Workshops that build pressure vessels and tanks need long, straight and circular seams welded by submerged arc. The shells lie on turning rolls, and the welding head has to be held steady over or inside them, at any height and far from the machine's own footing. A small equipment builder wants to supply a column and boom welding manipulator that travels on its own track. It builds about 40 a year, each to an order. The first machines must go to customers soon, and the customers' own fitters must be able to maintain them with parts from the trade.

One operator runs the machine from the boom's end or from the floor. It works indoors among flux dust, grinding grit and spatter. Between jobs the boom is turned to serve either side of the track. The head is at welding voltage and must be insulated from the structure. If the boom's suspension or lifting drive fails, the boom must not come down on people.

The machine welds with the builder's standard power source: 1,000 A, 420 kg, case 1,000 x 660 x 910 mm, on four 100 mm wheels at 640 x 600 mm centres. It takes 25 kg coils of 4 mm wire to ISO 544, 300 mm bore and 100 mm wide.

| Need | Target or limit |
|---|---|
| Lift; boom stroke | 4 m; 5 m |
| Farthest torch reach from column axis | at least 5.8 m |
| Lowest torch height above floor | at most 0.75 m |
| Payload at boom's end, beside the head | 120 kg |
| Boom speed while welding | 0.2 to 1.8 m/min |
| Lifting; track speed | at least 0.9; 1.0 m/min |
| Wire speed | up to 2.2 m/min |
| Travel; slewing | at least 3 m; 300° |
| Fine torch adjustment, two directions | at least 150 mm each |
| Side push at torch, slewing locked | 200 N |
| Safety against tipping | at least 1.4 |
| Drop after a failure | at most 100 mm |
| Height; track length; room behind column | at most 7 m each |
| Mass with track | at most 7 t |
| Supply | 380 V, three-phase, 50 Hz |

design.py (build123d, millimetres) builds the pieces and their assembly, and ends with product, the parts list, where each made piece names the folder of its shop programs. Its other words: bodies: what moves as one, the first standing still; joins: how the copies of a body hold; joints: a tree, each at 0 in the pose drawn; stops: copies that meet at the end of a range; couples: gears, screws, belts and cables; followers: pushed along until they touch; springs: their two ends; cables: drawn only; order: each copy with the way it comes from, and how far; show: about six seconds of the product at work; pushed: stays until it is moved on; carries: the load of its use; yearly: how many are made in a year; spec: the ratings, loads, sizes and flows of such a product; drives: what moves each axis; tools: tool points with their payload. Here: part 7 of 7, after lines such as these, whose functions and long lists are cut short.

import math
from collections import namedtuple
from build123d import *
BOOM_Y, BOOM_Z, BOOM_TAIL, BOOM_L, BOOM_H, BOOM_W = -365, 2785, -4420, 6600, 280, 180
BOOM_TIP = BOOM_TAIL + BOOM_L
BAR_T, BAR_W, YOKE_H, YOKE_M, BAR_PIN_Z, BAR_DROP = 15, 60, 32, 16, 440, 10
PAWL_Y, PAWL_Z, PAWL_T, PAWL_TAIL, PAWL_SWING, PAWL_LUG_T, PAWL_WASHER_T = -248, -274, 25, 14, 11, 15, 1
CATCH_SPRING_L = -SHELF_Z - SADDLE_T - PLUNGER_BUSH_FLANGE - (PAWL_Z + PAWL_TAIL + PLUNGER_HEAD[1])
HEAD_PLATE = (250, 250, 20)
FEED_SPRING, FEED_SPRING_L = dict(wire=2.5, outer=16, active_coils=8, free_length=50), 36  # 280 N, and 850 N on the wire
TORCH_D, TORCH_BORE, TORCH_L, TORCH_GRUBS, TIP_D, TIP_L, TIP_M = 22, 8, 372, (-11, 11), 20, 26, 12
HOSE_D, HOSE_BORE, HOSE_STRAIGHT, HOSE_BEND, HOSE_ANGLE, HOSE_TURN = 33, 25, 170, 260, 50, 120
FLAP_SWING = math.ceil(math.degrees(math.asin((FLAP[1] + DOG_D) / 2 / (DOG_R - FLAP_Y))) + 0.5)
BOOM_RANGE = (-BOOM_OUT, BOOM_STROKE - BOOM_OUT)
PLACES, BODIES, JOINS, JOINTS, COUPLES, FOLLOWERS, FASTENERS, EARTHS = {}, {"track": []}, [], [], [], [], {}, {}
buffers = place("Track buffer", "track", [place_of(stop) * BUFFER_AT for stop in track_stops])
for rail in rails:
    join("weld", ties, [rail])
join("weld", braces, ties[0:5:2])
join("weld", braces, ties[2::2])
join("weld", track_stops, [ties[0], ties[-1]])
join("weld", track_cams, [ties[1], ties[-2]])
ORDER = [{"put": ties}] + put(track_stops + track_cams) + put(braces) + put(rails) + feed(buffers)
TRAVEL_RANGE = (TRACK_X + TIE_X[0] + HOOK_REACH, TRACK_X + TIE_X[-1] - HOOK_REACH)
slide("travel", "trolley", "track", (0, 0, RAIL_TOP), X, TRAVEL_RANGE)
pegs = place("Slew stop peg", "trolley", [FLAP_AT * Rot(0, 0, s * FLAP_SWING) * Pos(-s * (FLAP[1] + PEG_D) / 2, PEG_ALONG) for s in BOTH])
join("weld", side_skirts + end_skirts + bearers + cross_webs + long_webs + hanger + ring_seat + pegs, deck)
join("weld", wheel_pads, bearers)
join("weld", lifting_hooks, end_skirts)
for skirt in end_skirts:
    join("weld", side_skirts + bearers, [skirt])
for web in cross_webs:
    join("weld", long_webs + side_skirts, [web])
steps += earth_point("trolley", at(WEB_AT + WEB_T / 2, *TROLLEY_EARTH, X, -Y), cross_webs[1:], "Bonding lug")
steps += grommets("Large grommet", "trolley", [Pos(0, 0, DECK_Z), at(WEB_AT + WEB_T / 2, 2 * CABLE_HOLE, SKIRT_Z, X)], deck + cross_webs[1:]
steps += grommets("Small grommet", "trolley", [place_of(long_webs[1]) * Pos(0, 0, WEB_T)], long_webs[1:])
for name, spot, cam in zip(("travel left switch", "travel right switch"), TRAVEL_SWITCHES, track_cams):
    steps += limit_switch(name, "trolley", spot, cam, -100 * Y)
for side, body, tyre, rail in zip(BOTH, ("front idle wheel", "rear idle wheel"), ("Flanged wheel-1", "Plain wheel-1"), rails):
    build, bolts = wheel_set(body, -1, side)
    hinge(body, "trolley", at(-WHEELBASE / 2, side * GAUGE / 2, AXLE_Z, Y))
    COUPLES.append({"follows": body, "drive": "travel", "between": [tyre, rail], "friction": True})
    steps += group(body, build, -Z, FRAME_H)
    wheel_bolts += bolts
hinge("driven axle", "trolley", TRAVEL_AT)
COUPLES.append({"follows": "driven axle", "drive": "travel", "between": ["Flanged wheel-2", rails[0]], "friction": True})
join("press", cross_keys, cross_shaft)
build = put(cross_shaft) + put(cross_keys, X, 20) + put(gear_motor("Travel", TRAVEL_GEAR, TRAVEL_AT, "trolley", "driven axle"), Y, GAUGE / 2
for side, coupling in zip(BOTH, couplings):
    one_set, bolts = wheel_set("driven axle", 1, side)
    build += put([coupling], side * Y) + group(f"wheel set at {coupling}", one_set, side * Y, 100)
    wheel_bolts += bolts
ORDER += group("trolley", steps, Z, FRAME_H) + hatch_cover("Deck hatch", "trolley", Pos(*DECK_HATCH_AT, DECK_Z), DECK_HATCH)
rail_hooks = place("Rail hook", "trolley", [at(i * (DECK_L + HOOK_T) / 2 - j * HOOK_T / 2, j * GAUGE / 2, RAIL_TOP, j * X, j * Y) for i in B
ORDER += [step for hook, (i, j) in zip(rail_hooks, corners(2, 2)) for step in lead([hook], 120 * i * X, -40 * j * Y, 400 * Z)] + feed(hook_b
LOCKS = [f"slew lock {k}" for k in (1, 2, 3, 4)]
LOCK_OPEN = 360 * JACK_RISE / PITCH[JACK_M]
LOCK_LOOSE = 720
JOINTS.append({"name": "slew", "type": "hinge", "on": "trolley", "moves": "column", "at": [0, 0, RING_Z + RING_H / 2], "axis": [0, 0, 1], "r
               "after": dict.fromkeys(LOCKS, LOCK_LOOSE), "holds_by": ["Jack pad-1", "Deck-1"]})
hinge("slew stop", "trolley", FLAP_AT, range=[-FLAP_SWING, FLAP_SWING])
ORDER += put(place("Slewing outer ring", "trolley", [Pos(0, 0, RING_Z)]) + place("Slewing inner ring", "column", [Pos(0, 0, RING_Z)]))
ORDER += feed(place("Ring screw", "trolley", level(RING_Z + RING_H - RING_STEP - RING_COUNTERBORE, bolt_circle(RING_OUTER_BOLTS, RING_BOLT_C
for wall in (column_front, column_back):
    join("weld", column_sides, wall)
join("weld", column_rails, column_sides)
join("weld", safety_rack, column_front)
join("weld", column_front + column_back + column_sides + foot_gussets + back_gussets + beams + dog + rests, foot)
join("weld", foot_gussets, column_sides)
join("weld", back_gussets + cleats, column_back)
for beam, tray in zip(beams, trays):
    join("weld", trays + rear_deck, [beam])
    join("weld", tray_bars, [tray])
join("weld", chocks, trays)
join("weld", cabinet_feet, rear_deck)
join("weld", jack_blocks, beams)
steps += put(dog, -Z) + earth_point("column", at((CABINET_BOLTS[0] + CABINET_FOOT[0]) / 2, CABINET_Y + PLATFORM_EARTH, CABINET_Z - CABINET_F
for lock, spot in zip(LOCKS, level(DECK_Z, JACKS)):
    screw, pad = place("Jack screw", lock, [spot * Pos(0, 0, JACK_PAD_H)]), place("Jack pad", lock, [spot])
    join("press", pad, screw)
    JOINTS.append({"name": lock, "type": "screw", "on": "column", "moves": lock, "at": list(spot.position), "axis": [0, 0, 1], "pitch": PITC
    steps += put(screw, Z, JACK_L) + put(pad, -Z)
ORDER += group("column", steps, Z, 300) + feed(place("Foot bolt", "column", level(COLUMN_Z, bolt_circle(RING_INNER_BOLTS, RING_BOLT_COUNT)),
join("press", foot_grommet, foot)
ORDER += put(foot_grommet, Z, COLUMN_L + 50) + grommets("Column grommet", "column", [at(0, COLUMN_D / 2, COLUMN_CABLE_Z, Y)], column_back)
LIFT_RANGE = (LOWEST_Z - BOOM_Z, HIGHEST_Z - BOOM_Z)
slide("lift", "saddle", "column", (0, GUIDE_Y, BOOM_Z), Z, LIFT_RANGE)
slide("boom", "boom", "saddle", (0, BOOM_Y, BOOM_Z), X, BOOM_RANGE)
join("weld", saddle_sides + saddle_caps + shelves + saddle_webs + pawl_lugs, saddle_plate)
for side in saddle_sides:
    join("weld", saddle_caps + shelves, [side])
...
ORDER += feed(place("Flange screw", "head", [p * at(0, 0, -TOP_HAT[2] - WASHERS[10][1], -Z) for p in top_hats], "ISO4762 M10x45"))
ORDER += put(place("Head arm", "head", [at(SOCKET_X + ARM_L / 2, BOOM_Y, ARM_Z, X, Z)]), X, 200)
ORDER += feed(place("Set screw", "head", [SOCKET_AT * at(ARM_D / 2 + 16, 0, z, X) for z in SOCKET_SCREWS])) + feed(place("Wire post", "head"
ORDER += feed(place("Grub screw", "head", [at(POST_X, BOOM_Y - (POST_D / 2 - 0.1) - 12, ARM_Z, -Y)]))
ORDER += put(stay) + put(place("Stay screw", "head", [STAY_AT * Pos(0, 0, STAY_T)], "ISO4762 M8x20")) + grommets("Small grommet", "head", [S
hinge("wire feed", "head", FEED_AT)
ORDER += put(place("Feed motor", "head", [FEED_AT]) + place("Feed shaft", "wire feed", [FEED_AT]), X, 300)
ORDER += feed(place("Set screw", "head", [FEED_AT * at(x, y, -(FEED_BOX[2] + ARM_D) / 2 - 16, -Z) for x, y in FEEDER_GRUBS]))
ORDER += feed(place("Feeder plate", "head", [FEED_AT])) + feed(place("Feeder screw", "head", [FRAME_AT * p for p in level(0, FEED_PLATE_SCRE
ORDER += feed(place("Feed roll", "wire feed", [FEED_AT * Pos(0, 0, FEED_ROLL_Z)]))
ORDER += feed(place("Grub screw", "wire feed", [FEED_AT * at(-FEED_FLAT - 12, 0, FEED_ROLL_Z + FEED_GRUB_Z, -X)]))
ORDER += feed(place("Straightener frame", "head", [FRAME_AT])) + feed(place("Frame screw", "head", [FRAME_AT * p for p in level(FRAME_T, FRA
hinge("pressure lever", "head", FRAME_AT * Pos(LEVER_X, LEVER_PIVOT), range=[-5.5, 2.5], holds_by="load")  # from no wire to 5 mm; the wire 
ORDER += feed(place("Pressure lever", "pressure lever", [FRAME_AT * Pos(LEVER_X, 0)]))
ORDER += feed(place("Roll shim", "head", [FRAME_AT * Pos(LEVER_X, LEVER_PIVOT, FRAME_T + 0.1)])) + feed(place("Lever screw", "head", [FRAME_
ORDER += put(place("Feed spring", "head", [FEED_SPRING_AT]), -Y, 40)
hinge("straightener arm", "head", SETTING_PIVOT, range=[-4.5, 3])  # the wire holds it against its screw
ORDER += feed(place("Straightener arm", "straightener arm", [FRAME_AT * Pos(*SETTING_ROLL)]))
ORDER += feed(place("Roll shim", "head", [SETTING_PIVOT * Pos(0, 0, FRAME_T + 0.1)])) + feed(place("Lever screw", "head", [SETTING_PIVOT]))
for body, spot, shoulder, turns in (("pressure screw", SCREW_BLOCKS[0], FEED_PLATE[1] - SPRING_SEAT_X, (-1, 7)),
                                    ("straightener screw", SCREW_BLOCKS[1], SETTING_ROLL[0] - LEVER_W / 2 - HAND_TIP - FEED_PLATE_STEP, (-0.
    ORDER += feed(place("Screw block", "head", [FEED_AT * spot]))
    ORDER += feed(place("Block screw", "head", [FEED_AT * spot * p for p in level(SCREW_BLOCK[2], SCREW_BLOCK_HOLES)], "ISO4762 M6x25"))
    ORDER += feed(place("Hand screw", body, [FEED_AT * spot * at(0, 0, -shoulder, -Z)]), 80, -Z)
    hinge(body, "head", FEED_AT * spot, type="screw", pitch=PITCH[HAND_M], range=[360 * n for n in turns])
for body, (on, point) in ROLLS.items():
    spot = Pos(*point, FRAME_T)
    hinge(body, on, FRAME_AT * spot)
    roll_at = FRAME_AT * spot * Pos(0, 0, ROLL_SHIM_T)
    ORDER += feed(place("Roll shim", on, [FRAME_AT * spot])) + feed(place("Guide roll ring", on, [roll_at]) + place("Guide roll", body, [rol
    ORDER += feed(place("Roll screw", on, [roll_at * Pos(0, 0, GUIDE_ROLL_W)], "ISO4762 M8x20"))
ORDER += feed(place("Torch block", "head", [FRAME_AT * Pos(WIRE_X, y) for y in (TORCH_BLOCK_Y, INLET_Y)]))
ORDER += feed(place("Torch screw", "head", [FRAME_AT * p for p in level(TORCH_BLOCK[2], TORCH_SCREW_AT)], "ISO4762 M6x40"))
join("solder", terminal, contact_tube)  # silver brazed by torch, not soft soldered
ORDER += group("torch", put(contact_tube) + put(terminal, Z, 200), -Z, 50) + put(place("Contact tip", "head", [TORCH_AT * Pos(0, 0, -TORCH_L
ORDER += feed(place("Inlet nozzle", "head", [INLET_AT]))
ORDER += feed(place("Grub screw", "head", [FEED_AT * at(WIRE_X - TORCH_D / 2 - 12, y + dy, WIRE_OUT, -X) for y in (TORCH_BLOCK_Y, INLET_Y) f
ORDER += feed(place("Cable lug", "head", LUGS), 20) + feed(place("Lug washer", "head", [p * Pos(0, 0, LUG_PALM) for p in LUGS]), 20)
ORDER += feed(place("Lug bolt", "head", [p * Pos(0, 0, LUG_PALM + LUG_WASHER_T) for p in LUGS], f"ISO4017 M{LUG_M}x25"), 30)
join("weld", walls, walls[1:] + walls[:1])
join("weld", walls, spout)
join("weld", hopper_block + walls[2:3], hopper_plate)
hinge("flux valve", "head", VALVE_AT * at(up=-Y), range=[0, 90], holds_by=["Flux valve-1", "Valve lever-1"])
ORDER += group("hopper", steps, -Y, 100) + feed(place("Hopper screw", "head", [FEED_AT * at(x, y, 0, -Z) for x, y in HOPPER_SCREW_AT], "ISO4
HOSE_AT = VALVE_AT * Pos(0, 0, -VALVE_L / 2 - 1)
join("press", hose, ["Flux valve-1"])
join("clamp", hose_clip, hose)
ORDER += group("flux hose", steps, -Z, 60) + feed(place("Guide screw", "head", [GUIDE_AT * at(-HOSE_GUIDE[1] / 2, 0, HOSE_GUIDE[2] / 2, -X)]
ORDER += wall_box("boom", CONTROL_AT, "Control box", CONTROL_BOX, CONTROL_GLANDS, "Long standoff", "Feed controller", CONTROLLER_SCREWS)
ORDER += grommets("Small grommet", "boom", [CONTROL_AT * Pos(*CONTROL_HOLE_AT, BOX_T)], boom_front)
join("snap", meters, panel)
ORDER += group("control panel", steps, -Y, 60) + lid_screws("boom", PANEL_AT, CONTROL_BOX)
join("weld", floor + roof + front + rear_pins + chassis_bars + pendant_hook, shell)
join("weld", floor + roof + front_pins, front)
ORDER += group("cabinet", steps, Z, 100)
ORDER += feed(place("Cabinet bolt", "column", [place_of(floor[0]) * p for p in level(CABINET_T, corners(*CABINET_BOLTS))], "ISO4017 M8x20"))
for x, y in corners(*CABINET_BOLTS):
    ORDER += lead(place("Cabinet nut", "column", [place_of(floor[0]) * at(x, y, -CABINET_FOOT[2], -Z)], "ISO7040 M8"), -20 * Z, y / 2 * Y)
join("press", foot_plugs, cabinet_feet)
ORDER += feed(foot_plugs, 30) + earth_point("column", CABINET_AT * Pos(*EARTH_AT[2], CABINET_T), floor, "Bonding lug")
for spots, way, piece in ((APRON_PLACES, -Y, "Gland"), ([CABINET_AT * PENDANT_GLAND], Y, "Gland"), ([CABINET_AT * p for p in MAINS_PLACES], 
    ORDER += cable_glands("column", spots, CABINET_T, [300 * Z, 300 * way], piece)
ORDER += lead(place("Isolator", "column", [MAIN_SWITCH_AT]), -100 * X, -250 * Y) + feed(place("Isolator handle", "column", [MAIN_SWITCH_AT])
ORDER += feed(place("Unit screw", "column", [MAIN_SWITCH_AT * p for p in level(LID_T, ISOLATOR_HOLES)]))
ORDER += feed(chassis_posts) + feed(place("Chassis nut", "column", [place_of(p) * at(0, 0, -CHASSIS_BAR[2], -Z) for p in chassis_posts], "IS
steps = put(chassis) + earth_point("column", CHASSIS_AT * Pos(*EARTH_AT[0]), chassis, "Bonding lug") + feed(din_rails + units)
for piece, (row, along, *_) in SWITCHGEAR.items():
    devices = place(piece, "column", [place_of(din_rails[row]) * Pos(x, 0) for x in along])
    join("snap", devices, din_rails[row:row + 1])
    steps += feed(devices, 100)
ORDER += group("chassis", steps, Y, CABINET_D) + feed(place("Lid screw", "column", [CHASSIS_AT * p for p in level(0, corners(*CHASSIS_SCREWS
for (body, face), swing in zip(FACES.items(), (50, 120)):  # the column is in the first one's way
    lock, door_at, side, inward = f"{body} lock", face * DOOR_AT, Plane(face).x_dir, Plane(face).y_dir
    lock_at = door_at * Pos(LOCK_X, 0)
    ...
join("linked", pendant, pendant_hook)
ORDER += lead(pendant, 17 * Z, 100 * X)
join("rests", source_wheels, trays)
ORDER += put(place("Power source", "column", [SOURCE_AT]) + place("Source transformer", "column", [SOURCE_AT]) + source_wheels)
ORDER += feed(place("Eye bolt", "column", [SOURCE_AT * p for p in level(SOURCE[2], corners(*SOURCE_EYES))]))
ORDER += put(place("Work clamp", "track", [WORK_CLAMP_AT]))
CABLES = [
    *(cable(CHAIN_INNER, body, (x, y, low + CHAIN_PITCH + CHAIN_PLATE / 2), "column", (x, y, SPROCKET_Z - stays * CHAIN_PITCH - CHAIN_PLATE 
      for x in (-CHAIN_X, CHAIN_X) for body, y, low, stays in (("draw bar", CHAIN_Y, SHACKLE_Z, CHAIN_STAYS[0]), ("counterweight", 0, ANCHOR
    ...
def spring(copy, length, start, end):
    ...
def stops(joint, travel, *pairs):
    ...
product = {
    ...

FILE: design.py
    "joins": JOINS,
    "joints": JOINTS,
    "couples": COUPLES,
    "stops": [
        *stops("travel", TRAVEL_RANGE, (rail_hooks[0], buffers[0]), (rail_hooks[2], buffers[2])),
        *stops("slew stop", (-FLAP_SWING, FLAP_SWING), *(("Slew stop lever-1", peg) for peg in pegs)),
        *stops("lift", LIFT_RANGE, ("Saddle cap-1", "Stop block-1"), ("Saddle cap-2", "Stop block-3")),
        *stops("boom", BOOM_RANGE, ("Stop block-5", "Saddle side-2"), ("Stop block-6", "Saddle side-1")),
        *stops("draw bar", (-BAR_DROP, 0), ("Equaliser-2", "Saddle cap-2"), ("Draw yoke-1", "Saddle shelf-1")),
        *stops("pawl", (PAWL_SWING,), ("Pawl-1", "Saddle plate-1")),
        *(stop for k, lock in enumerate(LOCKS, 1) for stop in stops(lock, (0, LOCK_OPEN), (f"Jack pad-{k}", "Deck-1"), (f"Jack pad-{k}", f"Jack block-{k}"))),
    ],
    "followers": [
        {"joint": "slew stop", "between": ["Slew stop lever-1", "Slew dog-1"], "pushed": True},
        {"joint": "pawl", "between": ["Cross pin-1", "Finger-1"], "toward": 1},
        {"joint": "catch plunger", "between": ["Catch plunger-1", "Pawl-1"], "toward": -1},
        {"joint": "straightener arm", "between": ["Straightener arm-1", "Hand screw-2"], "pushed": True},
        *FOLLOWERS,
    ],
    "springs": [spring("Catch spring-1", CATCH_SPRING_L, "catch plunger", "saddle"), spring("Feed spring-1", FEED_SPRING_L, "pressure lever", "pressure screw")],
    "drives": [  # what each reducer's output bears, over the radius; each motor could give more
        {"joint": "travel", "by": ["Travel motor-1", "Travel rotor-1"], "rated": 4000, "peak": 6000, "speed": 20},  # 500 N m on 125
        {"joint": "lift", "by": ["Lift motor-1", "Lift rotor-1"], "rated": 12000, "peak": 24000, "speed": 17.4, "brake": True},  # 1400 N m on 117; of 13600 N, the counterweight takes 7400
        {"joint": "boom", "by": ["Boom motor-1", "Boom rotor-1"], "rated": 5000, "peak": 7500, "speed": 33},  # 150 N m on 30
        {"joint": "wire feed", "by": ["Feed motor-1", "Feed shaft-1"], "rated": 20, "peak": 35, "speed": 96},
    ],
    "tools": [{"on": "Head plate-1", "at": [BOOM_TIP + HEAD_PLATE[2], BOOM_Y, BOOM_Z], "payload_kg": 120},
              {"on": "Contact tip-1", "at": list((TORCH_AT * Pos(0, 0, -TORCH_L - TIP_L)).position), "payload_kg": 8}],  # a full hopper
    # 380 V 3~ 125 A, fused at the wall: mains cable, isolator with its padlockable handle outside, distribution block; from there by a 100 A breaker to the power source,
    #   and by a 16 A breaker and the main contactor to the drives.
    # 380 V 0 to 50 Hz 2.5 A: inverter 1, travel cable, travel motor (1.9 A); inverter 2, boom motor cable, boom motor (1.5 A). Their torque limits are set to the reducers' peaks.
    # 380 V 4 A: motor breaker, two reversing contactors, lift cable, lift motor (3.6 A) and the rectifier of its brake. The fans are on the motors' shafts.
    # 24 V AC 4 A: two-pole breaker, transformer, 4 A fuse; the emergency stops on pendant, head and doors and the phase relay lie in the main contactor's coil,
    #   which cuts all drives, sets the brake and ends the arc. The lift's limit switches lie in the reversing contactors' coils, and the slack chain switch in the one that lowers;
    #   the boom's lie in its two relays' coils, the travel's in the direction inputs of inverter 1. The pendant works lift, boom, travel and arc from the floor.
    #   The head's buttons come by the tail box (15 of its 24 poles) and the saddle's box (19 of 24).
    # 42 V 5 A, extra-low and unearthed since the motor sits on the live head: power source, control cable, feed controller, feed motor (3 A). No axis has an encoder.
    # 44 V 1000 A: power source, two 185 mm2 cables (520 A each at full duty), torch, arc, work clamp, two 185 mm2 return leads.
    #   Head, wire and reel are live: insulator and spindle bushes keep them off the boom, and the wire runs in liner and conduit from the tail right into the feeder.
    # Earth: 16 mm2 to studs on chassis, cabinet, platform and trolley; 6 mm2 to the doors; a core in each cable to each axis motor's case and to a stud in each box.
    "cables": CABLES,
    "order": ORDER,
    "show": [
        {"move": {"travel": -900, "lift": 2100}, "seconds": 1.5},
        {"move": {"boom": 2700, "wire feed": -1080, "reel": -150}, "seconds": 3, "steady": True},
        {"move": dict.fromkeys(LOCKS, LOCK_LOOSE), "seconds": 0.3},
        {"move": {"slew": -50, "boom": 1200}, "seconds": 1.5},
        {"move": {"slew": 0, "boom": 0, "lift": 0, "travel": 0}, "seconds": 1.7},
    ],
    "carries": [{"on": ["Head plate-1"], "newtons": 1200}],
    "spec": {"grams": 6140000, "volts": 380,  # estimate: 5650 kg for the machine and 490 for its track
             "flows": [{"of": "welding flux", "bar": 0, "in": list(HOPPER_AT.position), "out": list((HOSE_AT * Pos(0, 0, -HOSE_STRAIGHT)).position),
                        "open": {"flux valve": 0}, "shut": {"flux valve": 90}, "bore": 16}]},
}
